**Kick-off: enclosed gantry tray feeder**

We build test cells for contract electronics makers. Their operators still hand trays in one at a time. We need an enclosed three-station feeder that stands at the cell, keeps stacks of trays and moves single trays between stations. Our own technicians will service it on site, so wear parts must be catalogue items. We plan 40 a year, at a middle price.

**Trays and stacks**
- Trays are 440 x 550 x 30 mm (outline +0/-0.4) and weigh up to 5 kg. Two handling ribs, 310 mm apart on the long centre line, are 10 mm wide, 3 mm thick and flush with the top. Each lies between two windows, 22 wide and 30 long.
- Stacks reach 400 mm and 40 kg. They arrive on trolleys with tables adjustable from 450 to 550 mm, and are exchanged while the feeder works.

**Cell interface**
- The deck is 1,000 mm above the floor.
- The cell works from above on the right-hand station's tray, which must be centred within 0.5 mm.
- Nothing fixed may stand more than 50 mm above the deck beside the stations or in front of them.
- The cell's fence guards everything above the deck. Below it, the feeder guards itself, with distances to ISO 13855.

**Targets**
- At most 2.25 m long, 1.6 m deep and 1.55 m high overall, and 550 kg empty.
- Carry a tray between the outer stations and return in 5 s.
- 230 V single phase, 3 kW; air at 6 bar.
- Loss of power or air must not drop a tray or a stack.
- Dry indoor hall.

**Making it**

We have machining, sheet-metal, welding and assembly shops, and regular suppliers of castings, forgings, mouldings, extrusions, printed parts, gears, springs, coatings and wiring.

**Design reasoning**

## What the trays and the cell demand

The worst lift load is a 40 kg stack plus about 15 kg of carriage and conveyor: 55 x 9.81 = 540 N. The worst head load is one 5 kg tray, 49 N, held far out so that the space above the stations stays free.

Trays lie with their 440 mm side along the machine. Turned round, three of them would add 3 x 110 = 330 mm to a length of 2,006 mm and break the 2.25 m limit.

## Choosing how trays move

| Question | Chosen | Rejected | Why |
|---|---|---|---|
| Reaching down a stack | A lift in each bay brings the top tray to one pick height; the head strokes 50 mm | A long vertical axis on the head | It needs about 370 mm more stroke, so the head grows from 1,372 to about 1,740 mm |
| Crossing the stations | One beam behind the bays, with a cantilever arm | A bridge on two beams | The front beam, 70 mm high like the rear one, breaks the 50 mm limit |
| Driving the crossing | Toothed belt | Ball screw, 20 mm diameter and lead | 5 s needs at least 0.67 m/s, or 2,010 rpm. Over 1.4 m the screw whirls at 15.4/(2π x 1.4²) x 0.005 x 5,150 = 32 Hz, or 1,930 rpm. A 25 mm screw whirls at 2,410 rpm, which leaves less than the usual 20% margin, and it weighs 5.4 kg against the belt's 0.26 |
| Driving the lifts | Ball screw, 25 x 10 | Toothed belt on an 18-tooth pulley | The belt pulley needs 540 x 0.0143 = 7.7 N m; the screw needs 0.86 N m |
| Holding a tray | Notched fingers under its ribs | Suction cups | Cups let go when the air fails |

## Getting a stack in and up

Each bay has two short belt conveyors in line: one on the lift, one fixed behind it. At the loading level the belts are 492 mm above the floor, within the trolley's range. A 400 mm stack then passes 9 mm under the rear rim. From there to the top is 520 mm of travel.

A second stack can wait on the rear belt. Between the stack in the lift and the light curtain there is 570 mm for a 550 mm tray, which is tight: whether the rear belt stops a stack within those 20 mm must be tested.

**Lift drive.** A 2.4 N m, 750 W servo drives the screw through a 2:1 toothed belt. It gives 2π x 2.4 x 2 / 0.010 = 3,000 N, about 2,500 N after losses, at 1,500 rpm x 10 mm = 250 mm/s. That is over four times the need, so a smaller motor is the first cost saving to examine. The 260 mm motor stands beside the screw. In line under the lower support, at 170 mm, it would go through the floor.

**Lift guides.** With the stack centred, the load hangs 320 mm in front of the rails. Four size 20 blocks, 100 mm apart in height, take 540 x 0.32 / 0.1 / 2 = 0.86 kN each, small against that size's dynamic rating of about 17 kN. Each conveyor arm has three M6 screws; the top one sees about 330 N. While a stack rolls on, its weight can bear on the lift's rear drum, about 520 mm from the rails, which raises both loads by up to about 60%.

**Conveyors.** With friction of 0.3, a stack needs 392 x 0.3 x 0.042 = 5 N m. The gearmotor gives 7.5 N m, and 60 rpm on an 80 mm drum gives 250 mm/s. The drive shaft is aluminium, turned in one with its journal. Its key seat carries 7,500 / 8 / (3 x 15) = 21 MPa.

## An arm that reaches 458 mm

A 400 W, 1.3 N m servo with a 5:1 gearhead turns a pulley of 90 mm a turn: 1.3 x 5 / 0.0143 = 450 N, at 900 mm/s. Moving about 10 kg at 3 m/s² takes 30 N, so this drive also has ample reserve.

A plain 60 x 10 arm would sag 49 x 362³ / (3 x 69,000 x 5,000) = 2.2 mm under a full tray, so a rib up to 55 mm high stands on it. The tray puts 49 x 0.385 = 19 N m on the air slide, and the arm brings that to about 22. The slide is rated for 50.

Raised, a tray's base is 60 mm above the deck. The tallest pusher part reaches 36.5 mm.

The stack guides leave up to 2.7 mm a side. The open fingers leave 4 mm beside each rib, so they enter as long as the top tray keeps within that play once it has risen above the guides. Closed, 2 mm lands under the ribs carry the tray.

At the right-hand station the tray sinks 15 mm and four air-driven bars close on its sides. The guides alone would miss the 0.5 mm target.

## Forty a year: cut, fold, weld

| Pieces | Material | Process and what it asks |
|---|---|---|
| Frame, 60 x 60 x 2 tube | S235 | Sawn, welded, powder coated; deck pads and lift tabs carry 2 mm of stock and are faced after welding |
| Walls and rim, 1.5 mm | DC01 | Laser, brake, weld into four walls and a rim; the walls are fitted out on the bench |
| Deck, ten 12 mm plates | 6061-T6 | Cut, milled, anodised; one plate would waste 41% of its area on the bays |
| Lift plates, carriages, arms | 6061-T6 | Cut from plate, milled, drilled; dowel holes reamed |
| Conveyor beams, transfer beam and cover | 6063-T6 | Extruded, sawn, drilled; the rail seat is milled |
| Drums | 6061-T6 | Tube and stubs turned, then pressed together |
| Stack guides | 304 stainless | Laser, brake |
| Doors, 5 mm | Polycarbonate | Routed |

A 4 mm frame wall would add 28.4 m x 432 mm² x 7.85 g/cm³ = 96 kg and break the mass limit.

The extrusions need dies. A year takes about 182 m of conveyor beam but only 57 m of transfer beam, so a minimum press run may cover more than a year.

Screws, rails, bearings, belts, motors, cylinders, valves and switchgear are bought.

## Cables that must follow

Most fixed cables lie in slotted ducts on the frame. A drag chain behind the beam, anchored near mid travel, feeds the head. Each lift conveyor is fed by a spiral cable that stretches from about 230 to 770 mm. Control gear sits behind the left end doors, air gear behind the right.

## Building and reaching it

1. Weld, face and coat the frame; add feet, floor and ducts.
2. Fit the stack guides.
3. Build each lift on the bench and lower it in. Add its motor, then its conveyors.
4. Fit the deck, panels and rim, then the transfer beam and head.
5. Hang the walls with their doors, then add pushers, sensors and tower. Wire and pipe.

Lift motors are reached through the front doors. A lift's conveyor comes out upward through its bay. The rear feet are turned through the end doors.

## Where it stands against the brief

| Target | Verdict |
|---|---|
| 2.25 x 1.6 x 1.55 m | Met: 2,006 x 1,443 x 1,382 mm over handles, buttons and tower |
| 550 kg | To be tested: the first budget was 420 kg, but the pieces add up to about 483 kg |
| Deck at 1,000 mm | Met; the feet can raise it, but lower it by only 1 mm |
| 50 mm above the deck | Met: 41 mm, at the sensor brackets |
| Trays of 5 kg, stacks of 40 kg and 400 mm | Drives and lift guides: met by calculation. The whole load path: to be tested |
| Trolley tables, 450 to 550 mm | Met: 492 mm |
| Exchange while working | Met for the other stations, if the trolley carries the coded tag that mutes its own lane's curtain, and closes the opening while docked. Can yours do both? A station serves no trays while its own lift is down, and its old stack can leave only while its rear belt is empty |
| Centring within 0.5 mm | **Missed** as modelled: nominal play is up to 0.2 mm a side, which leaves 0.3 mm for the bars' end positions. These follow the cylinders' strokes, whose tolerance is usually about 1 mm, so each bar needs an adjustable stop |
| 5 s | To be tested: two crossings of 1.51 s, four head strokes of 0.25 s and two jaw strokes of 0.15 s make 4.3 s, before settling |
| 230 V, 3 kW | Met by estimate: lifts 405 W, transfer 390 W and 24 V supply 400 W make 1.2 kW before drive losses |
| Air at 6 bar | Met: the head slide lifts 180 N against about 70 N of arm and tray, and a pusher gives 120 N against 15 N of tray friction |
| Guarding below the deck | ISO 13855 **missed** at the front and end doors. All ten doors are switched, but none stays locked while the lifts brake: 0.2 s x 1,600 mm/s asks 320 mm, but the lift screws turn about 210 mm behind the front doors, and the lift conveyors pass about 230 mm behind the end doors, so these doors need guard locking. A lock that fits their 35 mm reveals, its hold on the panes and what releases it once the lifts stand have still to be worked out. At the rear doors the 320 mm is met, as the lifts lie over 600 mm away; the rear belts, about 140 mm away, may take 88 ms to stop. At the loading sill the distance isn't shown: the curtain is 104 mm from the belt, so at 2,000 mm/s curtain, relay, contactor and belt have 52 ms together. If they measure longer, the belts need a faster stop. Rear conveyors 15 mm further out would leave only 89, so they stand 20 mm behind the lift conveyors. The end walls are whole beside their doors, as open 44 mm holes there would let a hand in. A skirt welded under the rear wall reaches down to 12 mm above the floor, as a gap of 84 mm would be open up to the rear conveyors |
| No drop on power or air loss | Stacks: met, by motor brakes, which hold 0.86 / 2 = 0.43 N m on a 2.4 N m motor; **missed** if a lift belt breaks. Trays: to be tested, since a stop at full speed also vents the grippers and could push the jaws open. Against that, each gripper has a pilot check valve on its closing port, with a hand release for service, and the head slide has a check valve too. Two grips of 34 N hold 5 kg up to 68 / 5 = 13.6 m/s², so every stop must brake more gently than that |
| Catalogue wear parts | **Missed** in part: bearings, rail guides, cylinders and toothed belts are catalogue items, but the ball screws need machined ends, the conveyor belts are joined to our size, and the fingers and slider beds are our own pieces. Would finished spares of these four, kept in stock, serve the technicians as well? |
| Dry hall | Met: coated steel, anodised aluminium |
| 40 a year | Met: no moulds or press tools, but three extrusion dies |
| Middle price | Not costed: the parts list must be priced at 40 a year before release |

One danger and two trade-offs remain. The lift brake sits on the motor, so a broken lift belt would let the screw run back; technicians must prop a raised carriage. Each screw needs a spring-applied brake of its own, closed whenever the lift stands, and a sensor that sees the screw turn without its motor and closes the brake when the belt breaks. The brake's torque, its room and its share of the 24 V supply have still to be worked out. Each carriage plate is reamed with its two risers, and they must be replaced as a set. The transfer rail's supplier must confirm a hole pitch within 0.5 mm from end to end.

The model that follows has neither the guard locks, nor the screw brakes with their sensors, nor the pusher bars' stops. I won't release it without all three, nor before the questions about trolleys and spares are answered.

design.py (build123d, millimetres) builds the pieces and their assembly, and ends with product, the parts list, where each made piece names the folder of its shop programs. Its other words: bodies: what moves as one, the first standing still; joins: how the copies of a body hold; joints: a tree, each at 0 in the pose drawn; stops: copies that meet at the end of a range; couples: gears, screws, belts and cables; cables: drawn only; order: each copy with the way it comes from, and how far; show: about six seconds of the product at work; carries: the load of its use; yearly: how many are made in a year; spec: the ratings, loads, sizes and flows of such a product; drives: what moves each axis; tools: tool points with their payload; tolerances: datums, sizes and fits that matter, by piece. Part 1 of 5:

FILE: design.py
"""Enclosed gantry tray feeder: three ball-screw lifts with belt conveyors, a transfer axis with a gripper arm, and four tray pushers."""
import math
from collections import defaultdict

from build123d import *


# ---- Screws: set screws, and all screws on moving links and drives, get medium-strength threadlocker
THREAD_PITCH = {3: 0.5, 4: 0.7, 5: 0.8, 6: 1, 8: 1.25, 10: 1.5, 12: 1, 16: 2, 20: 1, 22: 1.5}
CLEAR = {3: 3.4, 4: 4.5, 5: 5.5, 6: 6.6, 8: 9, 10: 11}
WIDE_5, RIVET_NUT_D = 6.5, 7  # the hole for an M5 that goes into a weldment, and the hole for its rivet nut
BLIND = {3: 10, 4: 12, 5: 14, 6: 19}
LEAD_IN = 0.3
EDGE_BREAK = 0.3  # chamfered round the top of each deck plate, and dressed on every sheet blank before it is folded and coated
DOWEL_D, DOWEL_L, SMALL_DOWEL_D, SMALL_DOWEL_L, TIGHT, SLIP = 6, 16, 3, 12, -0.03, 0.02  # a dowel's reamed hole is so much off its size
KEY_L, KEYS = 20, {14: (5, 3), 16: (5, 3), 17: (5, 3), 19: (6, 3.5)}  # DIN 6885 by shaft: width and height, and depth in the shaft
COUNTERBORE = {3: (6.2, 3.5), 4: (7.5, 4.5), 5: (9.5, 5.5), 6: (11, 6.5), 8: (15, 8.5)}

# ---- Bays and deck
DECK, DECK_T, DECK_GAP = 1000, 12, 0.25
BAY_PITCH, BAY_Y, BAY_W, BAY_L = 545, 525, 470, 580
BAY_X = (-BAY_PITCH, 0, BAY_PITCH)
SEAM_X = BAY_PITCH / 2
BAY_FRONT, BAY_REAR = BAY_Y - BAY_L / 2, BAY_Y + BAY_L / 2
DECK_X, DECK_FRONT, DECK_REAR = 855, 105, 1265
STRIP_W = BAY_PITCH - BAY_W
TRAY_MARGIN, TRAY_H = 15, 30  # trays are 440 x 550, less 0.4, in stacks up to 400 high
TRAY_RIB_W, TRAY_RIB_T = 10, 3  # under each gripper, flush with the tray's top, between two windows 22 wide and 30 long
BUTTON_D, BUTTON_HOLES = 22.5, [(x, 1166) for x in (575, 625, 675, 755)]
DECK_WINDOWS = [(-817, 461, 28, 38), (SEAM_X, 397, 30, 38), (817, 400, 28, 38), (714, 183, 40, 28),
                (740, 909, 40, 30), (780, 1081, 30, 58), (-765, 1180, 30, 50)]
SENSOR_SEATS = [(x, BAY_Y + s * y, s) for x, y in ((-835, 168), (SEAM_X - 18, 159), (835, 168)) for s in (-1, 1)]
SEAT_SCREW_Y = (20, 40)

# ---- Frame
TUBE, TUBE_WALL, TUBE_R = 60, 2, 4
FRAME_X, POST_X = DECK_X - TUBE / 2, 275
FRONT_Y, MID_Y, REAR_Y = DECK_FRONT + TUBE / 2, BAY_REAR + TUBE / 2, DECK_REAR - TUBE / 2
FRAME_Y, CROSS_L, LONG_L = (FRONT_Y + REAR_Y) / 2, REAR_Y - FRONT_Y - TUBE, 2 * FRAME_X - TUBE
PAD_T, FOOT_PLATE_T, FACING_STOCK = 10, 10, 2  # deck pads and lift tabs are faced, drilled and tapped on the welded frame
FRAME_LOW, FRAME_TOP = 28, DECK - DECK_T - PAD_T
FLOOR_Z, TIE_Z, SHELF_Z = FRAME_LOW + TUBE, 470, 388
END_PAD_Y = {"front": (FRONT_Y, 208, 282), "rear": (770, MID_Y, 918, 1186, REAR_Y)}
SEAM_PAD_Y = {"front": (FRONT_Y, 208, 252), "middle": (798, MID_Y), "rear": (REAR_Y,)}
SEAM_SCREW_X = 15
DECK_SCREWS = [(s * FRAME_X, y) for s in (-1, 1) for ys in END_PAD_Y.values() for y in ys] + [
    (s * SEAM_X + t * SEAM_SCREW_X, y) for s in (-1, 1) for t in (-1, 1) for ys in SEAM_PAD_Y.values() for y in ys]
FLOOR_T, FLOOR_SCREW = 2, (200, 531)
FLOOR_HOLE_D, FLOOR_HOLES = 40, [(s * 201, y - FRAME_Y) for s in (-1, 1) for y in (340, 400, 460, 1047, 1107)]
DUCT_Y, DUCT_L, DUCT_SCREW_Y, DUCT_TUBE = 812, 300, 100, (50, 80, 2)
FRAME_EARTH, CLAMP_Y = (-FRAME_X, 2 * FRAME_Y - DUCT_Y + DUCT_SCREW_Y), (330, 595, 990, 1180)
SHELL_BRACKET_Y, SHELL_BRACKET_T = (361 - FRAME_Y, 1028 - FRAME_Y), 5
SHELL_SLOT_Y, SHELL_SCREW_Z, SHELL_SEAT_Z, SHELL_LUG_X, SHELL_LUG_T = 25, 68, 34, 100, 4
LEDGE_L, LEDGE_T, LEDGE_X, LEDGE_Y = 100, 2, (-720, -360, 0, 360, 720), (235, 620, 1000)
TRUNK_L, TRUNK_W, TRUNK_Z, TRUNK_SCREW_X = 1580, 30, 70, (-720, -240, 240, 720)  # cable ducts on both bottom rails and the middle top rail
UPRIGHT_DUCT_L, UPRIGHT_DUCT_Z, UPRIGHT_DUCT_SCREW_Z, DUCT_SLOT = 360, 290, (-150, 150), 20  # on the left corner posts
DUCT_FIXING_TRAVEL = 6  # the slots in a duct's base take up the scatter of the frame's holes, and the PVC's growth with heat

# ---- Shell and doors
SKIN = 1.5
HALF_L, WIDTH, FACE_X, CHAMFER_Y = 995, 1403, 950, 30.5
RIM_Z, SKIRT_Z, SKIRT_KNEE, CORNER_KNEE, SKIRT_LOW, RETURN = 900, 122, 73, 84, 12, 30
RIM_GAP = 3  # room for the welded rim round the deck
CLEAT_T, CLEAT_W, CLEAT_X, CLEAT_Y, CLEAT_Z = 3, 28, 932, 59, (330, 850)  # the screws that join the walls at each corner
SEAM_GAP, RIM_LOW = 1.5, RIM_Z - 0.4 - DECK  # an end face's edge reaches into the bend of its rim
CHAMFER_A, CHAMFER_B = (FACE_X, SKIN), (HALF_L - SKIN, CHAMFER_Y)
CHAMFER_L = math.dist(CHAMFER_A, CHAMFER_B)
RIM_X, RIM_REAR_W = DECK_X + RIM_GAP, WIDTH - DECK_REAR - RIM_GAP
DOOR_Z, DOOR_H, FRONT_DOOR_W, FRONT_DOOR_PITCH = 511, 678, 567, 617
END_DOOR_W = 543.5
END_SPLIT_Y = DECK_FRONT + END_DOOR_W
REAR_DOOR_Z, REAR_DOOR_H, LOADING_Z = 240, 200, 480
PANE_T, DOOR_GAP, DOOR_PLAY, REVEAL, JAMB_LEG, MULLION = 5, 2.5, 0.5, 35, 14, 30
PIVOT_X, PIVOT_Y, PIVOT_D, PIVOT_SCREW = 35, 12, 6, (14, 13)
DOOR_SWING = round(2 * math.degrees(math.atan(PIVOT_X / PIVOT_Y)))  # until the pane meets the edge of its opening
LOCK_X, LOCK_Z, LOCK_SPINDLE_Z, LOCK_SCREW_Z, LOCK_CUTOUT = 50, 10, 45, 67, (26, 120)
CAM_Y, PIVOT_SINK = REVEAL + 0.8, 2.3
SWITCH_X, SWITCH_H, SWITCH_SCREW = 125, 16, (20, 24)
CONTROLS_X, CONTROLS_Z = 900, {"Stop button": 800, "Start button": 720, "Isolator": 620}
INLET_Z, INLET_CUTOUT, INLET_SCREW_X, EARTH_Z = 520, (32.5, 24.5), 21, 290  # IEC 60320 C20 inlet
BOX_Z, BOX_SIZE, BOX_WALL, BOX_SCREW, EARTH_LEAD_X, EARTH_LEAD_Y = 570, (70, 85, 170), 3, (27, 77), 11, 45
AIR_INLET_Z, DUMP_VALVE_Z, DUMP_VALVE_SCREWS = 300, 405, [(0, -25), (0, 25)]
CURTAIN_X, CURTAIN_L, CURTAIN_SCREW_Z = 18, 410, (-175, 175)  # from the edge of a loading opening
CURTAIN_Z, DOCK_Z, DOCK_SCREW_X = LOADING_Z + CURTAIN_L / 2, 385, 26
CURTAIN_PLACES = [(x + s * (BAY_W / 2 + CURTAIN_X), s) for x in BAY_X for s in (-1, 1)]
CURTAIN_SCREWS = [(x, CURTAIN_Z + z) for x, _ in CURTAIN_PLACES for z in CURTAIN_SCREW_Z]
DOCK_SCREWS = [(x + s * DOCK_SCREW_X, DOCK_Z) for x in BAY_X for s in (-1, 1)]

# ---- Lifts: x from the middle of the bay, with the carriage at the top
LIFT_TRAVEL, LIFT_DROP, LEAD = 520, (0, 260, 0), 10
LIMIT_TRIP, OVERTRAVEL = 5, 12  # beyond the top and the loading level: to the limit sensor, and to the buffer
PLATE_FRONT, PLATE_BACK, PLATE_X, PLATE_LOW = 175, 190, 228, 150
WINDOW_X, WINDOW_Z = 122, ((234, 420), (531, 845))
TAB_X, TAB_Z, SPOTFACE = 205, (175, 480, 950), 4
RAIL_X, RAIL_PITCH, LIFT_RAIL_Z, LIFT_RAIL_L = 158, 60, 580, 760
GUIDE_20 = dict(rail=20, high=17.5, seat=9, screw=5, bore=6, block=44, long=77, top=30, holes=(16, 18), tapped=6)  # HGR20 rail, HGH20CA block
CARRIAGE_Z, CARRIAGE_H, CARRIAGE_FRONT, CARRIAGE_BACK, BLOCK_Z, RISER_W = 848, 180, 253, 265, 50, 45
RISER_HOLES = [(s * GUIDE_20["holes"][0], t * BLOCK_Z + u * GUIDE_20["holes"][1]) for s in (-1, 1) for t in (-1, 1) for u in (-1, 1)]
ARM_T, ARM_L, ARM_SCREW_Z = 12, 330, (-70, 0, 70)
SCREW_Y, SCREW_D, JOURNAL_D, TOP_JOURNAL_D, SCREW_END_D = 220, 25, 20, 15, 17
FIXED_Z, SUPPORT_EAR, SUPPORT_X, SUPPORT_ROW, FIXED_HALF = (170, 212), 25, 37.5, 11, 47.5  # EK20
FLOATING_Z, FLOATING_EAR, FLOATING_X, FLOATING_HALF = (882, 902), 12.5, 30, 40  # EF15, 11 behind the stop strips' face
FIXED_MID, FLOATING_MID = sum(FIXED_Z) / 2, sum(FLOATING_Z) / 2
SUPPORT_SCREWS = [(s * SUPPORT_X, FIXED_MID + t * SUPPORT_ROW) for s in (-1, 1) for t in (-1, 1)]
FLOATING_SCREWS = [(s * FLOATING_X, FLOATING_MID) for s in (-1, 1)]
DATUM_Z, DATUM_PROUD, RISER_DOWELS = (250, 550, 910), 4, [(0, -BLOCK_Z), (0, BLOCK_Z)]
BUFFER_H = 28
NUT_Z, NUT_D, NUT_FLANGE_T, NUT_BOLT, NUT_BRACKET_H = 794, 40, 12, 18, 40
NUT_BRACKET_SCREWS = [(s * 33, z) for s in (-1, 1) for z in (10, 30)]
MOTOR_X, MOTOR_Y, MOTOR_Z, MOTOR_BOLT, MOTOR_SHAFT_D = -51, 102, 162, 31.8, 19  # 80 frame servo: spigot 70, holes on a 90 circle
MOTOR_PLUG_Z = (70, 172)
BRACKET_T, BRACKET_X, BRACKET_H = 6, 83, 62
BRACKET_SCREWS = [(s * 62, z) for s in (-1, 1) for z in (31, 49)]
JACK_X, JACK_Y, JACK_Z, JACK_W, JACK_L, JACK_SCREW_Z = 60, 161, 190, 18, 50, 14
LIFT_PULLEY_Z, LIFT_TEETH, LIFT_BELT_W, HUB_L, TOOTH_PITCH = 156, (22, 44), 15, 10, 5
LIFT_KEY_Z, SHAFT_END_Z, END_WASHER_T = 142, MOTOR_Z - 35, 3
STOP_X, STOP_Y, STOP_Z = 92, (245, 250), (500, 930)
STOP_BEVEL, STOP_BEVEL_ANGLE = 3.5, 10
LIMIT_X, LIMIT_TIP, LIMIT_FLAG_H, LIMIT_FLAG_T, LIMIT_FLAG_SCREWS = -196, 219, 32, 2, [(237, -8), (237, 8)]
LIMIT_Z = (CARRIAGE_Z + LIMIT_FLAG_H / 2 + LIMIT_TRIP, CARRIAGE_Z - LIFT_TRAVEL - LIMIT_FLAG_H / 2 - LIMIT_TRIP)

# ---- Conveyors: from the middle, at the height of the drums' axes
CONVEYOR_Z, INFEED_Y = 970, 1045  # at the loading sill the infeed belts are 104 from the light curtains
DRUM_Y, DRUM_D, DRUM_BORE, DRUM_X, DRUM_SEAT_D, DRUM_SEAT_L, BELT_W, BELT_T = 205, 80, 74, 135, 75, 12, 256, 2
BEAM_W, BEAM_L, BEAM_LOW, BEAM_TOP, BEAM_FLOOR = 30, 380, -32, 36, -26  # caps and their screws stay 1.8 under the belt's top
BEAM_IN, BEAM_OUT = RAIL_X - BEAM_W / 2, RAIL_X + BEAM_W / 2
MOUNT_Y, BED_T, BED_SCREW = 55, 3, (90, 16)
SIDE_T, BOSS_T, BOSS_D = 8, 14, 58
SIDE_SCREWS = [(y, z) for y in (117, 147) for z in (-20, 20)]
TAKE_UP_Y, TAKE_UP_T, TAKE_UP_SCREWS = 70, 16, [(38, 16), (56, 16)]
CAP_T, CAP_END, CAP_SCREW_Y, CAP_SENSOR_Y = 2, 250, 175, 232
GEARMOTOR_AT, FRAME_60_BOLT, DRIVE_SHAFT_D = (110, -110), 24.7, 16
BELT_PULLEY_X, BELT_KEY_X, BELT_TEETH, DRIVE_BELT_W = 189, 198, 24, 9
COVER_X, COVER_SCREWS = 217, [(169, 20), (169, 100)]
BEARING_6004, BEARING_6900 = (20, 27, 42, 12), (10, 13.8, 22, 6)

# ---- Stack guides
GUIDE_X, LANE_X, GUIDE_LOW, LANE_T, LANE_L, LANE_TOP = 224, 226, 395, 2.5, 714, 815  # the lane is 1 wider a side than the stack guides
GUIDE_FOOT_Y, GUIDE_FOOT_T, GUIDE_FOOT_W, GUIDE_FOOT_H, GUIDE_SLOT_Y = (520, 909, 1120), 4, 82, 87, 22
LANE_Y, GUIDE_SCREWS = 1003, [(s * 25, z) for s in (-1, 1) for z in (37, 72)]
LANE_SCREWS = [(foot + y - LANE_Y, z) for foot in GUIDE_FOOT_Y[1:] for y, z in GUIDE_SCREWS]

# ---- Transfer module: y from its middle, z from the deck
MODULE_Y, MODULE_HALF, MODULE_X, MODULE_FLOOR = 983, 51, (-680, 755), 6
HEAD_X, TRANSFER_TRAVEL = -580, 1160
MODULE_SCREWS = [(x, y) for x in (-600, -200, 200, 600) for y in (-33.5, 33.5)]
TRACK_Y, TRACK_Z, TRACK_L, SADDLE_BLOCK_X = 18, 16, 1340, 39
MODULE_WALL, MODULE_LEDGE = 46, (39, 13)
END_SCREWS = [(-44, 6.5), (44, 6.5), (TRACK_Y, 8)]
END_T, BULKHEAD_T, LID_Z, LID_T, LID_SCREW_Y = 12, 10, 62, 8, 22
LID_SCREWS = [(x, s * LID_SCREW_Y) for x in (MODULE_X[0] - BULKHEAD_T / 2, MODULE_X[1] + END_T / 2) for s in (-1, 1)]
BELT_Y, BELT_Z, TRANSFER_BELT_W, TRANSFER_TEETH, PULLEY_D, DRIVE_X, IDLER_X = -24, 31, 22, 18, 28, -722, 720
TENSION_SCREWS, FORK_PLAY = [(BELT_Y + s * 5.5, BELT_Z) for s in (-1, 1)], 0.15
FORK_RELIEF, FORK_HEEL = 0.5, (-11, -6)  # the gap over the module's ledge, and the slope down to the sole
HOUSING_DOWELS = [(-4, s * 27) for s in (-1, 1)]
GEAR_RATIO, GEARHEAD_L, GEARHEAD_SPIGOT, GEARHEAD_BOLT, SERVO_SHAFT_D, SERVO_L = 5, 52, 40, 18.4, 14, 98  # 60 frame: spigot 40, holes on a 52 circle
HUB_SCREW, HUB_SCREW_SEAT = (11, 41.5), 4
HOUSING_Y, HOUSING_WALL, HOUSING_SCREW_X, HOUSING_SCREW_Y, HOUSING_LID_Z = -48, 7, -33, (-30, -12), (-9, 15)
BUMPER_L, BUMPER_Z, STOP_BLOCK_X, STOP_BLOCK_SCREW_X = 36, 53, 680, (19, 30)
SADDLE_X, SADDLE_LOW, SADDLE_DECK, SADDLE_TOP, SADDLE_SCREW = 64, 46, 56, 78, (40, 46.5)
CLAMP_SCREWS = [(s * 25, BELT_Y + t * 14.5) for s in (-1, 1) for t in (-1, 1)]
AXIS_SENSOR_X, AXIS_SENSOR_SCREW = (-572, -540, 646), (8, 21)  # left limit, home, right limit
FLAG_X, FLAG_SCREW, LIMIT_MARGIN = 24, (6, 63), 8  # one flag trips each limit so far before its buffer
CHAIN_Y, CHAIN_W, CHAIN_H, CHAIN_R, CHAIN_PITCH, CHAIN_BEND_X, TROUGH_T = 102, 30, 20, 28, 20, -650, 2
TROUGH_X, TROUGH_SCREW_X, ANCHOR_SCREW_X = (-688, 718), (-680, 200, 690), (0, 14)
CHAIN_END_SCREWS = [(x, CHAIN_Y + s * 7) for x in (-52, -42) for s in (-1, 1)]
CHAIN_BRACKET_SCREWS, LOOM_HOLE = [(-52, 63), (-25, 63)], (-2, 97)
TOWER_AT, TOWER_BOLT, TOWER_BASE, TOWER_LENS = (-685, 1174), 21, 180, (203, 368)

# ---- Head: x from the middle of the carriage
HEAD_T, TAB_T, HEAD_W, HEAD_STROKE = 10, 3, 60, 50
BASE_TOP, UPRIGHT_FRONT, UPRIGHT_BACK, UPRIGHT_SHOULDER, UPRIGHT_TOP = SADDLE_TOP + HEAD_T, -46, -36, 160, 340
GUSSET_X, GUSSET_SCREW_Y, GUSSET_SCREW_Z = 56, (-16, 4), (105, 125, 145)
SLIDE_SCREWS, TAB_SCREWS = [(0, 190), (0, 290)], [(-18, 322), (18, 322)]
TAB_TOP, TAB_HOLE_D, TAB_HOLE = UPRIGHT_TOP + 8, 19, (0, -11)
SLIDE_FRONT, SLIDE_PORTS, SLIDE_SWITCH_Y, TABLE_Z = -73, [(-16, -56), (16, -56)], (-54, -63), (117, 268)
TABLE_FRONT, TABLE_SCREWS = -86, [(x, z) for x in (-18, 18) for z in (185, 240)]
ARM_ROOT, ARM_TIP, ARM_LOW, ARM_TOP, RIB_T = TABLE_FRONT - HEAD_T, BAY_Y - MODULE_Y, 130, 140, 8
ARM_END_SCREWS, RIB_END_SCREWS, RIB_SCREW_Y = [(-18, 135), (18, 135)], [(0, 160), (0, 180)], (-150, -230, -310)
BAR_LOW, BAR_T, BAR_L, DROP_T = 74, 6, 220, 8
DROP_SCREWS, EXTENSION_SCREW = [(-18, -DROP_T / 2), (18, -DROP_T / 2)], (19, 98)
GRIPPER_Y, GRIPPER_T, GRIPPER_SCREWS, JAW_STROKE = 155, 24, [(-8, 83), (8, 83)], 8
JAW_X, FINGER_T, FINGER_TIP, FINGER_SCREWS = 13.5, 4, 33, [(0, 46), (0, 53)]
GRIP_X, PICK_Z, NOTCH_PLAY, HOOK_L, HOOK_LAND, HOOK_ANGLE, HOOK_CHAMFER = 12.5, 37, 0.05, 3.5, 2, 30, 2  # open, the hooks are 18 apart
JAW_GRIP = GRIP_X - TRAY_RIB_W / 2  # here the fingers clamp the rib, 0.5 before the jaws' own stops

# ---- Pushers: y outward from the edge of the bay, z from the deck
PUSH_STROKE, PUSH_BAR_L, PUSH_BACK, PUSH_ROD_X, PUSH_ROD_Z, PUSH_ROD_D, PUSH_AXIS_Z = 20, 300, 21, 70, 13, 10, 14
BUSH_Y, BUSH_H, BUSH_HOLE = 42, 26, (14, 10.5)  # SC10UU block
BUSH_SCREWS = [(s * PUSH_ROD_X + t * BUSH_HOLE[0], BUSH_Y + u * BUSH_HOLE[1]) for s in (-1, 1) for t in (-1, 1) for u in (-1, 1)]
CYLINDER_FOOT, CYLINDER_SCREWS = 6, [(x, y) for x in (-23, 23) for y in (32, 54)]
CYLINDER_PORT_Y, CYLINDER_PORT_Z = (31, 55), 33
PUSHER_PLACES = [Pos(BAY_PITCH, BAY_Y, DECK) * Rot(0, 0, a) * Pos(0, reach / 2, 0) for a, reach in ((0, BAY_L), (90, BAY_W), (180, BAY_L), (270, BAY_W))]
EYE_PLACES = [Pos(-851, 415, DECK), Pos(851, 333, DECK) * Rot(0, 0, 180)]
STACK_EYE_AT = (SENSOR_SEATS[3][0], SENSOR_SEATS[3][1] + sum(SEAT_SCREW_Y) / 2)  # under the right inner strip
EYE_T, EYE_FOOT_SCREWS, EYE_SCREWS = 3, [(18, -8), (18, 8)], [(-9, 34), (9, 34)]

# ---- Panels: x outward from the frame, y from its middle
PANEL_Z, PANEL_SCREW_Z, PANEL_T = (485, 900), (510, 870), 4
PANEL_SCREWS = [(y - FRAME_Y, z) for y in (FRONT_Y, REAR_Y) for z in PANEL_SCREW_Z]
AIR_UNIT_AT, AIR_UNIT_SCREWS = [(-361, 655), (95, 655)], [(33, 42), (52, 42)]
VALVE_PITCH, MANIFOLD_T, MANIFOLD_Z, MANIFOLD_Y = 19, 21, 665, {4: -130, 7: 326}
SERVO_DRIVE_AT, SERVO_DRIVE_SCREWS = [(y, 585) for y in (400, 180, -40, -260)], [(y, z) for y in (-60, 60) for z in (-93, 93)]
SERVO_DRIVE_SIZE = (50, 156, 175)  # book-shaped drives lie on their side, with 64 before their plugs
DIN_Y, DIN_Z, DIN_L, DIN_SCREW_Y = -100, 825, 840, (-400, -200, 0, 200, 400)  # EN 60715 rail, 35 x 7.5
SWITCHGEAR = {"Breaker": (-495, 36, 85, 70), "Mains filter": (-447, 50, 90, 60), "Contactor": (-394, 45, 78, 82), "Safety relay": (-316, 90, 100, 95),
              "Controller": (-196, 130, 100, 75), "Terminal block": (-80, 80, 50, 45), "Belt contactor": (-10, 45, 78, 82), "Fuse block": (50, 70, 90, 70),
              "Power supply": (205, 215, 115, 60)}  # y, width, height, depth
WIRE_DUCT_Z, WIRE_DUCT_L, WIRE_DUCT_SCREW_Y = 720, 1040, (-480, 0, 480)

# ---- Materials and finishes
ALU, PROFILE, ALU_SHEET = "aluminium 6061-T6", "aluminium 6063-T6", "aluminium 5052-H32"
STEEL, SHEET, STAINLESS = "mild steel S235", "steel DC01", "stainless steel 304"
POWDER, ANODISED, HARD_ANODISED, DARK_ANODISED = "#b2b2b2 paint", "aluminium", "#8a8a8a anodised aluminium", "#555555 anodised aluminium"
ZINC, BRIGHT, BLUE_GREY, PALE, DARK, BLACK = "zinc steel", "steel", "#9aa1bb paint", "#c4c4c4 plastic", "#22283c paint", "black plastic"


# ======== Features. A feature lies along an axis over a span; its points are (y, z), (x, z) or (x, y).
CUT, ORIGIN = Mode.SUBTRACT, [(0, 0)]


def spot(axis, level, u=0, v=0):
    return {"x": (level, u, v), "y": (u, level, v), "z": (u, v, level)}[axis]


def plane(axis, level):
    return {"x": Plane.YZ.offset(level), "y": Plane.XZ.offset(-level), "z": Plane.XY.offset(level)}[axis]


def about(size, middle=0):
    return middle - size / 2, middle + size / 2


def four(u, v):
    return [(s * u, t * v) for s in (-1, 1) for t in (-1, 1)]


def pair(u, v=0):
    return [(-u, v), (u, v)]


def shifted(points, *offsets):
    return [(u + du, v + dv) for du, dv in offsets for u, v in points]


def flipped(points):
    return [(-u, *rest) for u, *rest in points]


def symmetric(half):
    return half + flipped(half)[::-1]


def pull(sketch, axis, span, mode):
    extrude(sketch.sketch, span[1] - span[0], dir=spot(axis, 1), mode=mode)


def prism(axis, span, outline, mode=Mode.ADD):
    """An extruded outline; a corner's third number is its radius."""
    with BuildSketch(plane(axis, span[0])) as sketch:
        Polygon(*[corner[:2] for corner in outline], align=None)
        for u, v, radius in (corner for corner in outline if len(corner) == 3 and corner[2]):
            fillet(sketch.vertices().sort_by_distance((u, v, 0))[0], radius)
    pull(sketch, axis, span, mode)


def slab(axis, span, us, vs, radius=0, mode=Mode.ADD):
    prism(axis, span, [(us[i], vs[k], radius) for i, k in ((0, 0), (1, 0), (1, 1), (0, 1))], mode)


def block(xs, ys, zs, mode=Mode.ADD):
    slab("z", zs, xs, ys, mode=mode)


def rounds(axis, span, d, points=ORIGIN, mode=Mode.ADD):
    with BuildSketch(plane(axis, span[0])) as sketch:
        with Locations(*points):
            Circle(d / 2)
    pull(sketch, axis, span, mode)


def holes(axis, span, d, points=ORIGIN):
    if points:
        rounds(axis, span, d, points, CUT)


def counterbored(axis, span, size, points):
    """Holes for cap screws whose heads sink into the face at the span's start."""
    d, depth = COUNTERBORE[size]
    holes(axis, span, CLEAR[size], points)
    holes(axis, (span[0], span[0] + math.copysign(depth, span[1] - span[0])), d, points)


def blind(axis, face, way, size, points):
    """Blind tapped holes that go from a face along the axis (way 1) or against it (-1)."""
    holes(axis, (face, face + way * BLIND[size]), size, points)


def lead_in(axis, face, way, d, point=(0, 0)):
    """The chamfer at the mouth of a seat that goes from a face along the axis (way 1) or against it (-1)."""
    with Locations(Plane(spot(axis, face + way * LEAD_IN / 2, *point), z_dir=spot(axis, way))):
        Cone(d / 2 + LEAD_IN, d / 2, LEAD_IN, mode=CUT)


def slots(axis, span, width, travel, points, angle=0):
    with BuildSketch(plane(axis, span[0])) as sketch:
        with Locations(*points):
            SlotCenterToCenter(travel, width, rotation=angle)
    pull(sketch, axis, span, CUT)


def hexagon(axis, span, flats, points=ORIGIN, mode=Mode.ADD):
    with BuildSketch(plane(axis, span[0])) as sketch:
        with Locations(*points):
            RegularPolygon(flats / 2, 6, major_radius=False)
    pull(sketch, axis, span, mode)


def turned(profile):
    """A profile of (radius, z) revolved about z."""
    with BuildSketch(Plane.XZ) as sketch:
        Polygon(*profile, align=None)
    revolve(sketch.sketch, Axis.Z)


def folded(axis, span, path, t):
    """Sheet bent along a path, with an inside radius of one thickness. The metal lies left of the path."""
    headings = [math.atan2(b[1] - a[1], b[0] - a[0]) for a, b in zip(path, path[1:])]
    near, far = [], []
    for (u, v), before, after in zip(path, headings[:1] + headings, headings + headings[-1:]):
        turn = math.remainder(after - before, math.tau)
        mitre, reach = before + turn / 2, t / math.cos(turn / 2)
        radii = (0, 0) if not turn else (2 * t, t) if turn > 0 else (t, 2 * t)
        near.append((u, v, radii[0]))
        far.append((u - reach * math.sin(mitre), v + reach * math.cos(mitre), radii[1]))
    prism(axis, span, near + far[::-1])


def leg(start, length, angle):
    return start[0] + length * math.cos(math.radians(angle)), start[1] + length * math.sin(math.radians(angle))


def tube(axis, span, w=TUBE, h=TUBE, wall=TUBE_WALL, radius=TUBE_R):
    slab(axis, span, about(w), about(h), radius)
    slab(axis, span, about(w - 2 * wall), about(h - 2 * wall), radius - wall, CUT)


def rail_holes(length):
    count = length // RAIL_PITCH + 1
    return [(k - (count - 1) / 2) * RAIL_PITCH for k in range(count)]


def on_deck(places, points):
    return [tuple(round(c, 3) for c in (place * Pos(*point)).position)[:2] for place in places for point in points]


def manifold_screws(valves):
    return [(y, z) for y in (-16, (valves - 1) * VALVE_PITCH + 16) for z in (-20, 20)]


# ======== The parts list. A piece is named after its function.
PIECES = {}


def listed(entry):
    def enter(function):
        folder = function.__name__.removeprefix("make_")
        PIECES[folder.replace("_", " ").capitalize()] = entry if "bought" in entry else {"folder": folder, **entry}
        return function
    return enter


def made(material, finish):
    return listed({"material": material, "finish": finish})


def bought(name, finish, grams=None, material="steel", **more):
    return listed({"bought": name, "finish": finish, **({"material": material, "grams": grams} if grams else {}), **more})


def threads(axis, span, size, points=ORIGIN, male=False):
    return [{"male": male, "d": size, "pitch": THREAD_PITCH[size], "from": spot(axis, span[0], *p), "to": spot(axis, span[1], *p)} for p in points]


# ======== Frame
RIVET_NUTS = {  # axis, level of the face, and places
    "Corner post": [("x", TUBE / 2, [(0, z - FRAME_LOW) for z in PANEL_SCREW_Z])],
    "Bottom rail": [("z", TUBE / 2, shifted(pair(FLOOR_SCREW[0], FRAME_Y - FLOOR_SCREW[1] - FRONT_Y), *[(x, 0) for x in BAY_X]))],
    "End rail": [("z", TUBE / 2, [(0, DUCT_Y - FRAME_Y + s * DUCT_SCREW_Y) for s in (-1, 1)]),
                 ("x", TUBE / 2, shifted(pair(SHELL_SLOT_Y, SHELL_SCREW_Z - FRAME_LOW - TUBE / 2), *[(y, 0) for y in SHELL_BRACKET_Y]))],
    "Shelf rail": [("z", TUBE / 2, [(0, y - FRAME_Y + s * GUIDE_SLOT_Y) for y in GUIDE_FOOT_Y for s in (-1, 1)])],
    "Infeed bearer": [("z", 15, [(0, -MOUNT_Y), (0, MOUNT_Y)])]}


def rivet_nut_holes(member):
    for axis, face, points in RIVET_NUTS[member]:
        holes(axis, (0, face), RIVET_NUT_D, points)


@bought("flush knurled steel rivet nut M5, for a 7 mm hole", ZINC, 1.6, threads=threads("z", (-4, -11.5), 5))
def make_rivet_nut():  # its flush rim and the bulge that forms behind the wall are left out
    with BuildPart() as part:
        turned([(2.9, 0), (RIVET_NUT_D / 2, 0), (RIVET_NUT_D / 2, -11), (3, -11.5), (2.5, -11.5), (2.5, -4), (2.9, -4)])
    return part.part


@made(STEEL, POWDER)
def make_corner_post():
    with BuildPart() as part:
        tube("z", (0, FRAME_TOP - FRAME_LOW))
        rivet_nut_holes("Corner post")
        holes("x", (0, TUBE / 2), 4, [(0, UPRIGHT_DUCT_Z + z - FRAME_LOW) for z in UPRIGHT_DUCT_SCREW_Z])
    return part.part


@made(STEEL, POWDER)
def make_inner_post():
    with BuildPart() as part:
        tube("z", (0, FRAME_TOP - TUBE - FLOOR_Z))
    return part.part


@made(STEEL, POWDER)
def make_top_rail():
    with BuildPart() as part:
        tube("x", about(LONG_L))
        holes("y", (0, TUBE / 2), 4, [(x, 0) for x in TRUNK_SCREW_X])
    return part.part


@made(STEEL, POWDER)
def make_bottom_rail():
    with BuildPart() as part:
        tube("x", about(LONG_L))
        rivet_nut_holes("Bottom rail")
        holes("y", (-TUBE / 2, 0), 4, [(x, TRUNK_Z - FRAME_LOW - TUBE / 2) for x in TRUNK_SCREW_X])
    return part.part


@made(STEEL, POWDER)
def make_tie_rail():
    with BuildPart() as part:
        tube("x", about(2 * POST_X - TUBE))
    return part.part


@made(STEEL, POWDER)
def make_cross_rail():
    with BuildPart() as part:
        tube("y", about(CROSS_L))
    return part.part


@made(STEEL, POWDER)
def make_end_rail():
    with BuildPart() as part:
        tube("y", about(CROSS_L))
        rivet_nut_holes("End rail")
    return part.part


@made(STEEL, POWDER)
def make_shelf_rail():
    with BuildPart() as part:
        tube("y", about(CROSS_L))
        rivet_nut_holes("Shelf rail")
    return part.part


def deck_pad(xs, ys):
    """A tapped pad under the deck, from its first screw"""
    with BuildPart() as part:
        slab("z", (0, PAD_T), (xs[0] - 13, xs[-1] + 13), (-16, ys[-1] - ys[0] + 16), 3)
        holes("z", (0, PAD_T), 8, [(x, y - ys[0]) for x in xs for y in ys])  # the drill's run-out into the tube below is left out
    return part.part


@made(STEEL, POWDER)
def make_front_end_pad():
    return deck_pad((0,), END_PAD_Y["front"])


@made(STEEL, POWDER)
def make_rear_end_pad():
    return deck_pad((0,), END_PAD_Y["rear"])


@made(STEEL, POWDER)
def make_front_seam_pad():
    return deck_pad(about(2 * SEAM_SCREW_X), SEAM_PAD_Y["front"])


@made(STEEL, POWDER)
def make_middle_seam_pad():
    return deck_pad(about(2 * SEAM_SCREW_X), SEAM_PAD_Y["middle"])


@made(STEEL, POWDER)
def make_rear_seam_pad():
    return deck_pad(about(2 * SEAM_SCREW_X), SEAM_PAD_Y["rear"])


@made(STEEL, POWDER)
def make_lift_tab():
    thickness = (FRONT_Y + TUBE / 2 - PLATE_FRONT, 0)
    with BuildPart() as part:
        slab("y", thickness, (-20, 63), about(40), 4)
        holes("y", thickness, 8)
    return part.part


@made(STEEL, POWDER)
def make_infeed_bearer():
    with BuildPart() as part:
        tube("y", (-MOUNT_Y - 25, DECK_REAR - INFEED_Y - 10), 20, 30)
        rivet_nut_holes("Infeed bearer")
    return part.part


@made(SHEET, POWDER)
def make_rim_ledge():
    """The inner edge of the shell's rim lies on these, flush with the deck"""
    with BuildPart() as part:
        folded("x", about(LEDGE_L), [(0, -45), (0, -SKIN), (-20, -SKIN)], LEDGE_T)
    return part.part


@made(SHEET, POWDER)
def make_belt_guard():
    """Closes the gap between the front skirt and the frame, under the lift belts"""
    with BuildPart() as part:
        folded("x", about(2 * FACE_X - 20), [(46, FRAME_LOW + 4), (DECK_FRONT, FRAME_LOW + 4), (DECK_FRONT, FRAME_LOW + 24)], SKIN)
    return part.part


@made(SHEET, POWDER)
def make_mains_partition():
    """Shuts the control gear's bay off from the loading openings, between the corner post and the rear wall"""
    rear = WIDTH - DECK_REAR - 6
    with BuildPart() as part:
        folded("z", (FLOOR_Z + 2, DECK - 6), [(15, rear), (0, rear), (0, 0), (15, 0)], 1)
    return part.part


@made(STEEL, POWDER)
def make_foot_plate():
    with BuildPart() as part:
        slab("z", (-FOOT_PLATE_T, 0), about(70), about(70), 6)
        holes("z", (-FOOT_PLATE_T, 0), 16)
    return part.part


@bought("levelling foot M16 x 60, 70 mm base, 10 kN", ZINC, 330, threads=threads("z", (10, 70), 16, male=True))
def make_levelling_foot():
    with BuildPart() as part:
        turned([(0, 0), (35, 0), (35, 4), (14, 9), (8, 9), (8, 69), (7, 70), (0, 70)])
    return part.part


@bought("ISO4035 M16", ZINC)
def make_foot_nut():
    with BuildPart() as part:
        hexagon("z", (0, 8), 24)
        holes("z", (0, 8), 16)
    return part.part


@made(ALU_SHEET, ANODISED)
def make_floor_plate():
    inner, outer = CROSS_L / 2 - 4, FLOOR_SCREW[1] + 9
    with BuildPart() as part:
        folded("y", about(2 * inner), symmetric([(238, -14), (238, FLOOR_T)]), FLOOR_T)
        slab("z", (0, FLOOR_T), about(460), about(2 * outer), 3)
        holes("z", (0, FLOOR_T), WIDE_5, four(*FLOOR_SCREW))
        holes("z", (0, FLOOR_T), FLOOR_HOLE_D, FLOOR_HOLES)
    return part.part


@made(PROFILE, ANODISED)
def make_hose_duct():
    """Stock box tube with one wall taken off."""
    width, height, wall = DUCT_TUBE
    with BuildPart() as part:
        slab("y", about(DUCT_L), about(width), (0, height - wall))
        slab("y", about(DUCT_L), about(width - 2 * wall), (wall, height), mode=CUT)
        holes("z", (0, wall), CLEAR[5], [(0, -DUCT_SCREW_Y), (0, DUCT_SCREW_Y)])
        holes("x", about(width), 7, pair(DUCT_L / 2 - 25, 70))
    return part.part


@made(STEEL, POWDER)
def make_shell_bracket():
    low = SHELL_SEAT_Z - SHELL_BRACKET_T
    with BuildPart() as part:
        folded("y", about(100), [(0, 152), (0, low), (SHELL_LUG_X + 25, low)], SHELL_BRACKET_T)
        slots("x", (0, SHELL_BRACKET_T), CLEAR[5], 70, pair(SHELL_SLOT_Y, SHELL_SCREW_Z + 35), 90)
        holes("z", (low, SHELL_SEAT_Z), 5, [(SHELL_LUG_X, s * SHELL_SLOT_Y) for s in (-1, 1)])
    return part.part


# ======== Deck
DECK_PLATES = {f"{row} {column} deck": (xs, ys) for row, ys in (("Front", (DECK_FRONT, BAY_FRONT)), ("Rear", (BAY_REAR, DECK_REAR)))
               for column, xs in (("left", (-DECK_X, -SEAM_X)), ("middle", (-SEAM_X, SEAM_X)), ("right", (SEAM_X, DECK_X)))}
DECK_PLATES |= {f"{name} deck strip": (about(STRIP_W, x), (BAY_FRONT, BAY_REAR)) for name, x in (("Left", -3 * SEAM_X), ("Inner", SEAM_X), ("Right", 3 * SEAM_X))}
HOUSING_SCREWS = [(DRIVE_X + HOUSING_SCREW_X, y) for y in HOUSING_SCREW_Y]
DECK_HOLES = {
    3: on_deck(EYE_PLACES, EYE_FOOT_SCREWS),
    4: on_deck(PUSHER_PLACES, BUSH_SCREWS + CYLINDER_SCREWS) + shifted(four(TOWER_BOLT, TOWER_BOLT), TOWER_AT)
    + [(x, MODULE_Y + CHAIN_Y) for x in TROUGH_SCREW_X + ANCHOR_SCREW_X] + [(x, y + s * step) for x, y, s in SENSOR_SEATS for step in SEAT_SCREW_Y if (x, s) != (835, -1)]
    + [(681, 908), (556, 908), (616, 131), (715, 131), (88, 203), (88, 133), (236, 203)],
    5: shifted(MODULE_SCREWS, (0, MODULE_Y)),
    CLEAR[5]: shifted(HOUSING_SCREWS, (0, MODULE_Y)),
    14: [TOWER_AT],
    BUTTON_D: BUTTON_HOLES}


def deck_plate(name):
    """One plate of the deck, about the middle of its top face, with the holes that fall on it."""
    xs, ys = DECK_PLATES[name]
    mx, my, through = sum(xs) / 2, sum(ys) / 2, (0, -DECK_T)
    def here(points):
        return [(x - mx, y - my, *rest) for x, y, *rest in points if xs[0] < x < xs[1] and ys[0] < y < ys[1]]
    with BuildPart() as part:
        slab("z", through, about(xs[1] - xs[0] - 2 * DECK_GAP), about(ys[1] - ys[0] - 2 * DECK_GAP), 2)
        counterbored("z", through, 8, here(DECK_SCREWS))
        counterbored("z", through, 5, here([seat[:2] for seat in SENSOR_SEATS]))
        for d, points in DECK_HOLES.items():
            holes("z", through, d, here(points))
        for x, y, w, h in here(DECK_WINDOWS):
            slab("z", through, about(w, x), about(h, y), 4, CUT)
    return part.part


@made(ALU, HARD_ANODISED)
def make_front_left_deck():
    return deck_plate("Front left deck")


@made(ALU, HARD_ANODISED)
def make_front_middle_deck():
    return deck_plate("Front middle deck")


@made(ALU, HARD_ANODISED)
def make_front_right_deck():
    return deck_plate("Front right deck")


@made(ALU, HARD_ANODISED)
def make_rear_left_deck():
    return deck_plate("Rear left deck")


@made(ALU, HARD_ANODISED)
def make_rear_middle_deck():
    return deck_plate("Rear middle deck")


@made(ALU, HARD_ANODISED)
def make_rear_right_deck():
    return deck_plate("Rear right deck")


@made(ALU, ANODISED)
def make_left_deck_strip():
    return deck_plate("Left deck strip")


@made(ALU, ANODISED)
def make_inner_deck_strip():
    return deck_plate("Inner deck strip")


@made(ALU, ANODISED)
def make_right_deck_strip():
    return deck_plate("Right deck strip")


# ======== Shell. Most of a wall's pieces have x along it and y inward from its outer face; the end face, end skirt and skirt gusset have y along them and x through the sheet.
@made(SHEET, POWDER)
def make_seam_strip():  # backs a shadow seam of the front
    with BuildPart() as part:
        block(about(2 * FACE_X - 20), (SKIN, 2 * SKIN), about(24))
    return part.part


@made(SHEET, POWDER)
def make_rear_seam_strip():  # cut back to the rim's edge over the loading openings, 409 above the belts
    through = (SKIN, 2 * SKIN)
    with BuildPart() as part:
        slab("y", through, about(2 * FACE_X - 20), (-8, 24))
        for x in BAY_X:
            slab("y", through, about(BAY_W, x), (-12, SEAM_GAP), 2, CUT)
    return part.part


def long_rim(width):
    bend, side = 2 * SKIN, HALF_L - 2 * SKIN
    slope = (CHAMFER_B[1] - CHAMFER_A[1]) / (CHAMFER_B[0] - CHAMFER_A[0])
    with BuildPart() as part:
        folded("x", about(2 * FACE_X), [(RETURN, 0), (0, 0), (0, RIM_Z + SEAM_GAP - DECK)], SKIN)
        mitre = [(FACE_X + SKIN / slope, bend), (side, CHAMFER_Y - SKIN * slope), (side, CHAMFER_Y), (RIM_X, RIM_REAR_W)]
        prism("z", (-SKIN, 0), symmetric(mitre + [(RIM_X, width)] * (width < RIM_REAR_W)))
    return part.part


@made(SHEET, POWDER)
def make_front_rim():
    return long_rim(DECK_FRONT - RIM_GAP)


@made(SHEET, POWDER)
def make_rear_rim():
    return long_rim(RIM_REAR_W)


@made(SHEET, POWDER)
def make_end_rim():
    half, width = WIDTH / 2 - CHAMFER_Y, HALF_L - RIM_X
    with BuildPart() as part:
        folded("x", about(2 * half), [(width, 0), (0, 0), (0, RIM_LOW), (RETURN, RIM_LOW)], SKIN)
        mitre = [(half, 2 * SKIN), (half, width), (WIDTH / 2 - RIM_REAR_W, width)]
        for corner in (mitre, flipped(mitre)):
            prism("z", (-SKIN, 0), corner, CUT)
    return part.part


@made(SHEET, POWDER)
def make_rim_corner():
    with BuildPart() as part:
        block((0, CHAMFER_L), (0, DECK - RIM_Z), about(SKIN))
    return part.part


def long_face(low, high=RIM_Z):
    """The front or rear sheet, with its ends folded into the corner chamfers."""
    folded("z", (low, high), [CHAMFER_B, CHAMFER_A, *flipped([CHAMFER_A, CHAMFER_B])], SKIN)


@made(SHEET, POWDER)
def make_front_face():
    with BuildPart() as part:
        long_face(SKIRT_Z)
        for k in (-1, 0, 1):
            slab("y", (0, SKIN), about(FRONT_DOOR_W, k * FRONT_DOOR_PITCH), about(DOOR_H, DOOR_Z), 1, CUT)
    return part.part


REAR_FITTINGS = [(name, (CONTROLS_X, z)) for name, z in CONTROLS_Z.items()] + [("Stop button", (-CONTROLS_X, CONTROLS_Z["Stop button"])), ("Air inlet", (-CONTROLS_X, AIR_INLET_Z))]
BOX_SCREWS, VALVE_SCREWS = shifted(four(*BOX_SCREW), (CONTROLS_X, BOX_Z)), shifted(DUMP_VALVE_SCREWS, (-CONTROLS_X, DUMP_VALVE_Z))


@made(SHEET, POWDER)
def make_rear_face():  # three loading openings over three service doors
    with BuildPart() as part:
        long_face(CORNER_KNEE)
        for x in BAY_X:
            slab("y", (0, SKIN), about(BAY_W, x), (LOADING_Z, DECK), 8, CUT)
            slab("y", (0, SKIN), about(BAY_W, x), about(REAR_DOOR_H, REAR_DOOR_Z), 1, CUT)
        holes("y", (0, SKIN), BUTTON_D, [point for _, point in REAR_FITTINGS])
        slab("y", (0, SKIN), about(INLET_CUTOUT[0], CONTROLS_X), about(INLET_CUTOUT[1], INLET_Z), 1, CUT)
        holes("y", (0, SKIN), CLEAR[3], shifted(pair(INLET_SCREW_X), (CONTROLS_X, INLET_Z)))
        holes("y", (0, SKIN), CLEAR[5], [(CONTROLS_X, EARTH_Z)])
        holes("y", (0, SKIN), CLEAR[4], CURTAIN_SCREWS + DOCK_SCREWS + BOX_SCREWS + VALVE_SCREWS)
        holes("y", (0, SKIN), 9.5, [(x, DOCK_Z) for x in BAY_X])
    return part.part


@made(SHEET, POWDER)
def make_end_face():
    with BuildPart() as part:
        slab("x", about(SKIN), (CHAMFER_Y, DECK_REAR), (SKIRT_Z, RIM_Z))
        slab("x", about(SKIN), about(2 * END_DOOR_W, END_SPLIT_Y), about(DOOR_H, DOOR_Z), 1, CUT)
    return part.part


@made(SHEET, POWDER)
def make_end_skirt():
    rear = WIDTH - CHAMFER_Y
    with BuildPart() as part:
        prism("x", about(SKIN), [(DECK_FRONT, SKIRT_LOW), (rear, SKIRT_LOW), (rear, RIM_Z),
                                 (DECK_REAR, RIM_Z), (DECK_REAR, SKIRT_Z), (DECK_FRONT, SKIRT_Z)])
    return part.part


@made(SHEET, POWDER)
def make_front_skirt():
    with BuildPart() as part:
        folded("x", about(2 * FACE_X), [(0, SKIRT_Z - SEAM_GAP), (0, SKIRT_KNEE), leg((0, SKIRT_KNEE), 58, -45)], SKIN)
    return part.part


@made(SHEET, POWDER)
def make_rear_skirt():
    """Ends too low for a hand to reach the infeed belts from below"""
    with BuildPart() as part:
        long_face(SKIRT_LOW, CORNER_KNEE)
    return part.part


@made(SHEET, POWDER)
def make_skirt_corner():
    with BuildPart() as part:
        prism("z", about(SKIN), [(0, 0), (0, SKIRT_KNEE - SKIRT_Z), (CHAMFER_L, CORNER_KNEE - SKIRT_Z), (CHAMFER_L, 0)])
    return part.part


@made(SHEET, POWDER)
def make_skirt_gusset():
    with BuildPart() as part:
        prism("x", about(SKIN), [(CHAMFER_Y, SKIRT_Z), (CHAMFER_Y, CORNER_KNEE), (DECK_FRONT, SKIRT_LOW), (DECK_FRONT, SKIRT_Z)])
    return part.part


FACET = [Vector(*CHAMFER_A, SKIRT_KNEE), Vector(*CHAMFER_B, CORNER_KNEE), Vector(HALF_L - SKIN, DECK_FRONT, SKIRT_LOW)]
FACET_PLANE = Plane(FACET[0], FACET[1] - FACET[0], (FACET[2] - FACET[0]).cross(FACET[1] - FACET[0]))


@made(SHEET, POWDER)
def make_skirt_facet():
    """Closes the corner under the skirt."""
    fall = SKIRT_KNEE - SKIRT_LOW
    corners = [*FACET, FACET[0] + Vector(0, fall * FACET_PLANE.z_dir.Z / FACET_PLANE.z_dir.Y, -fall)]
    with BuildPart() as part:
        prism("z", about(SKIN), [tuple(FACET_PLANE.to_local_coords(corner))[:2] for corner in corners])
    return part.part


def reveal(length, pivots=(), switches=()):
    """An angle behind the edge of a door opening, which lies above z = 0."""
    with BuildPart() as part:
        folded("x", about(length), [(REVEAL, 0), (SKIN, 0), (SKIN, -JAMB_LEG)], SKIN)
        holes("z", (-SKIN, 0), PIVOT_D + 0.3, [(x, PIVOT_Y) for x in pivots])
        holes("z", (-SKIN, 0), CLEAR[3], shifted(pair(*SWITCH_SCREW), *[(x, 0) for x in switches]))
    return part.part


def sill(width, pitch):
    """Serves above and below three doors, so its holes are the same from both ends."""
    edges = [(k * pitch + s * width / 2, s) for k in (-1, 0, 1) for s in (-1, 1)]
    return reveal(2 * pitch + width + 2 * JAMB_LEG, [x - s * PIVOT_X for x, s in edges], [x - s * SWITCH_X for x, s in edges])


@made(SHEET, POWDER)
def make_front_sill():
    return sill(FRONT_DOOR_W, FRONT_DOOR_PITCH)


@made(SHEET, POWDER)
def make_rear_sill():
    return sill(BAY_W, BAY_PITCH)


@made(SHEET, POWDER)
def make_end_sill():
    return reveal(2 * (END_DOOR_W + JAMB_LEG), about(2 * (END_DOOR_W - PIVOT_X)), about(2 * SWITCH_X))


@made(SHEET, POWDER)
def make_jamb():
    return reveal(DOOR_H)


@made(SHEET, POWDER)
def make_short_jamb():
    return reveal(REAR_DOOR_H)


@made(SHEET, POWDER)
def make_loading_sill():
    """Lines the three loading openings, and covers the gaps up to 5 from the infeed belts and their caps"""
    to_caps, to_drum = WIDTH - INFEED_Y - CAP_END, WIDTH - INFEED_Y - DRUM_Y
    to_belt = to_drum - round(math.sqrt((DRUM_D / 2 + BELT_T) ** 2 - (LOADING_Z - SKIN - CONVEYOR_Z + LIFT_TRAVEL) ** 2))
    with BuildPart() as part:
        add(reveal(2 * (CURTAIN_PLACES[-1][0] + CURTAIN_X)))
        for x in BAY_X:
            slab("z", (-SKIN, 0), about(2 * LANE_X - 16, x), (REVEAL - 10, to_caps - 5), 4)
            slab("z", (-SKIN, 0), about(BELT_W, x), (REVEAL, to_belt - 5), 4)
    return part.part


@made(SHEET, POWDER)
def make_loading_jamb():
    """A channel that stiffens the edge of a loading opening and houses a bar of its light curtain"""
    with BuildPart() as part:
        folded("z", about(CURTAIN_L), [(-CURTAIN_X, 12), (-CURTAIN_X, SKIN), (CURTAIN_X, SKIN), (CURTAIN_X, 26)], SKIN)
        holes("y", (SKIN, 2 * SKIN), CLEAR[4], [(0, z) for z in CURTAIN_SCREW_Z])
    return part.part

def cleat(reach, hole):
    """About its screw, with the edge that is welded toward -y"""
    with BuildPart() as part:
        prism("z", (0, CLEAT_T), symmetric([(CLEAT_W / 2, -reach), (CLEAT_W / 2, 12, 6)]))
        holes("z", (0, CLEAT_T), hole)
    return part.part


@made(STEEL, POWDER)
def make_wall_cleat():
    return cleat(HALF_L - SKIN - CLEAT_X, WIDE_5)


@made(STEEL, POWDER)
def make_tapped_cleat():
    return cleat(CLEAT_Y - SKIN, 5)


@made(STEEL, POWDER)
def make_mullion():
    with BuildPart() as part:
        tube("z", about(DOOR_H), MULLION, MULLION, SKIN, 3)
    return part.part


def stop_bar(height):
    """Backs the latch edge of a pane, so that it can't be pushed in"""
    with BuildPart() as part:
        block(about(10), about(4), about(height - 10))
    return part.part


@made(STEEL, POWDER)
def make_door_stop():
    return stop_bar(DOOR_H)


@made(STEEL, POWDER)
def make_short_door_stop():
    return stop_bar(REAR_DOOR_H)


@made(STEEL, POWDER)
def make_shell_lug():
    wall = HALF_L - SKIN - DECK_X
    with BuildPart() as part:
        folded("y", about(80), [(SHELL_LUG_X - 10, 0), (wall, 0), (wall, 50)], SHELL_LUG_T)
        holes("z", (0, SHELL_LUG_T), WIDE_5, [(SHELL_LUG_X, s * SHELL_SLOT_Y) for s in (-1, 1)])
    return part.part


# ======== Doors, from the middle of the opening's latch edge
def pane(width, height, lock=True):
    through = (0, PANE_T)
    with BuildPart() as part:
        slab("y", through, (DOOR_GAP, width - DOOR_GAP), about(height - 2 * DOOR_GAP), 2)
        screws = shifted(four(PIVOT_SCREW[0], height / 2 - DOOR_PLAY - PIVOT_SCREW[1]), (width - PIVOT_X, 0))
        holes("y", through, CLEAR[4], screws)
        holes("y", (0, PIVOT_SINK), 8.5, screws)
        if lock:
            slab("y", through, about(LOCK_CUTOUT[0], LOCK_X), about(LOCK_CUTOUT[1], LOCK_Z), 4, CUT)
            holes("y", through, CLEAR[3], [(LOCK_X, z) for z in about(2 * LOCK_SCREW_Z, LOCK_Z)])
    return part.part


@made("PC", "clear")
def make_front_door():
    return pane(FRONT_DOOR_W, DOOR_H)


@made("PC", "clear")
def make_end_door():
    return pane(END_DOOR_W, DOOR_H)


@made("PC", "clear")
def make_plain_end_door():
    return pane(END_DOOR_W, DOOR_H, lock=False)


@made("PC", "clear")
def make_rear_door():
    return pane(BAY_W, REAR_DOOR_H)


@bought("concealed pin pivot hinge, 6 mm pin", PALE, 25, "aluminium", threads=threads("y", (PANE_T - PIVOT_Y, 7), 4, pair(PIVOT_SCREW[0], PIVOT_SCREW[1])))
def make_door_pivot():
    depth = about(2 * (PIVOT_Y - PANE_T))
    with BuildPart() as part:
        slab("y", depth, about(42), (2, 19), 3)
        turned([(0, -8), (2, -8), (PIVOT_D / 2, -7), (PIVOT_D / 2, 0), (5, 0), (5, 2), (0, 2)])
        holes("y", depth, 4, pair(*PIVOT_SCREW))
    return part.part


LOCK = "flush swing-handle cam lock with key, 148 x 32"


@bought(LOCK, DARK, 170, "zinc", threads=threads("y", (0, -4), 3, [(0, -LOCK_SCREW_Z), (0, LOCK_SCREW_Z)]))
def make_lock_housing():
    with BuildPart() as part:
        slab("y", (-4, 0), about(32), about(148), 2)
        slab("y", (0, 30), about(LOCK_CUTOUT[0] - 1), about(LOCK_CUTOUT[1] - 1), 4)
        rounds("y", (-6, -4), 14, [(0, -52)])
        holes("y", (-4, 30), 10.2, [(0, LOCK_SPINDLE_Z)])
        block((-2, 10), (19.8, 26.2), (LOCK_SPINDLE_Z - 10, LOCK_SPINDLE_Z + 2), CUT)  # the quarter turn of the spindle's lug
        holes("y", (-4, 0), 3, [(0, -LOCK_SCREW_Z), (0, LOCK_SCREW_Z)])
    return part.part


@bought(LOCK, "#4a557a paint", 50, "zinc", threads=threads("y", (CAM_Y + 2.7, REVEAL - 6), 4))
def make_lock_handle():
    with BuildPart() as part:
        slab("y", (-8, -4.2), about(16), (-84, 14), 3)
        rounds("y", (-4.2, CAM_Y), 10)
        block(about(4), (20, 26), (-8, 0))
        block(about(6), (REVEAL, CAM_Y + 2.7), about(6))
        holes("y", (REVEAL - 6, CAM_Y + 2.7), 4)
    return part.part


@bought(LOCK, ZINC, 28)
def make_lock_cam():
    with BuildPart() as part:
        slab("y", (0, 3), (-LOCK_X - 12, 9), about(18), 5)
        block(about(6.1), (0, 3), about(6.1), CUT)
    return part.part


@bought("coded safety door switch with holding magnet, 24 V", PALE, 60, "PBT")
def make_door_switch():
    with BuildPart() as part:
        slab("z", (0, SWITCH_H), about(56), (PANE_T + 4, REVEAL - 2), 3)
        holes("z", (0, SWITCH_H), CLEAR[3], pair(*SWITCH_SCREW))
    return part.part


@bought("self-adhesive coded magnet for a safety door switch", PALE, 12, "PBT")
def make_door_magnet():
    with BuildPart() as part:
        slab("y", (PANE_T, PANE_T + 4), about(44), (4, SWITCH_H), 2)
    return part.part


# ======== Profile rail guides: along z, standing on y = 0
def rail_section(size, play=0):
    half, high = size["rail"] / 2 + play, size["high"]
    return symmetric([(half, 0), (half, high - 11 + play), (half - 2, high - 9 + play), (half - 2, high - 7 - play), (half, high - 5 - play), (half, high - 1.5), (half - 1.5, high + play)])
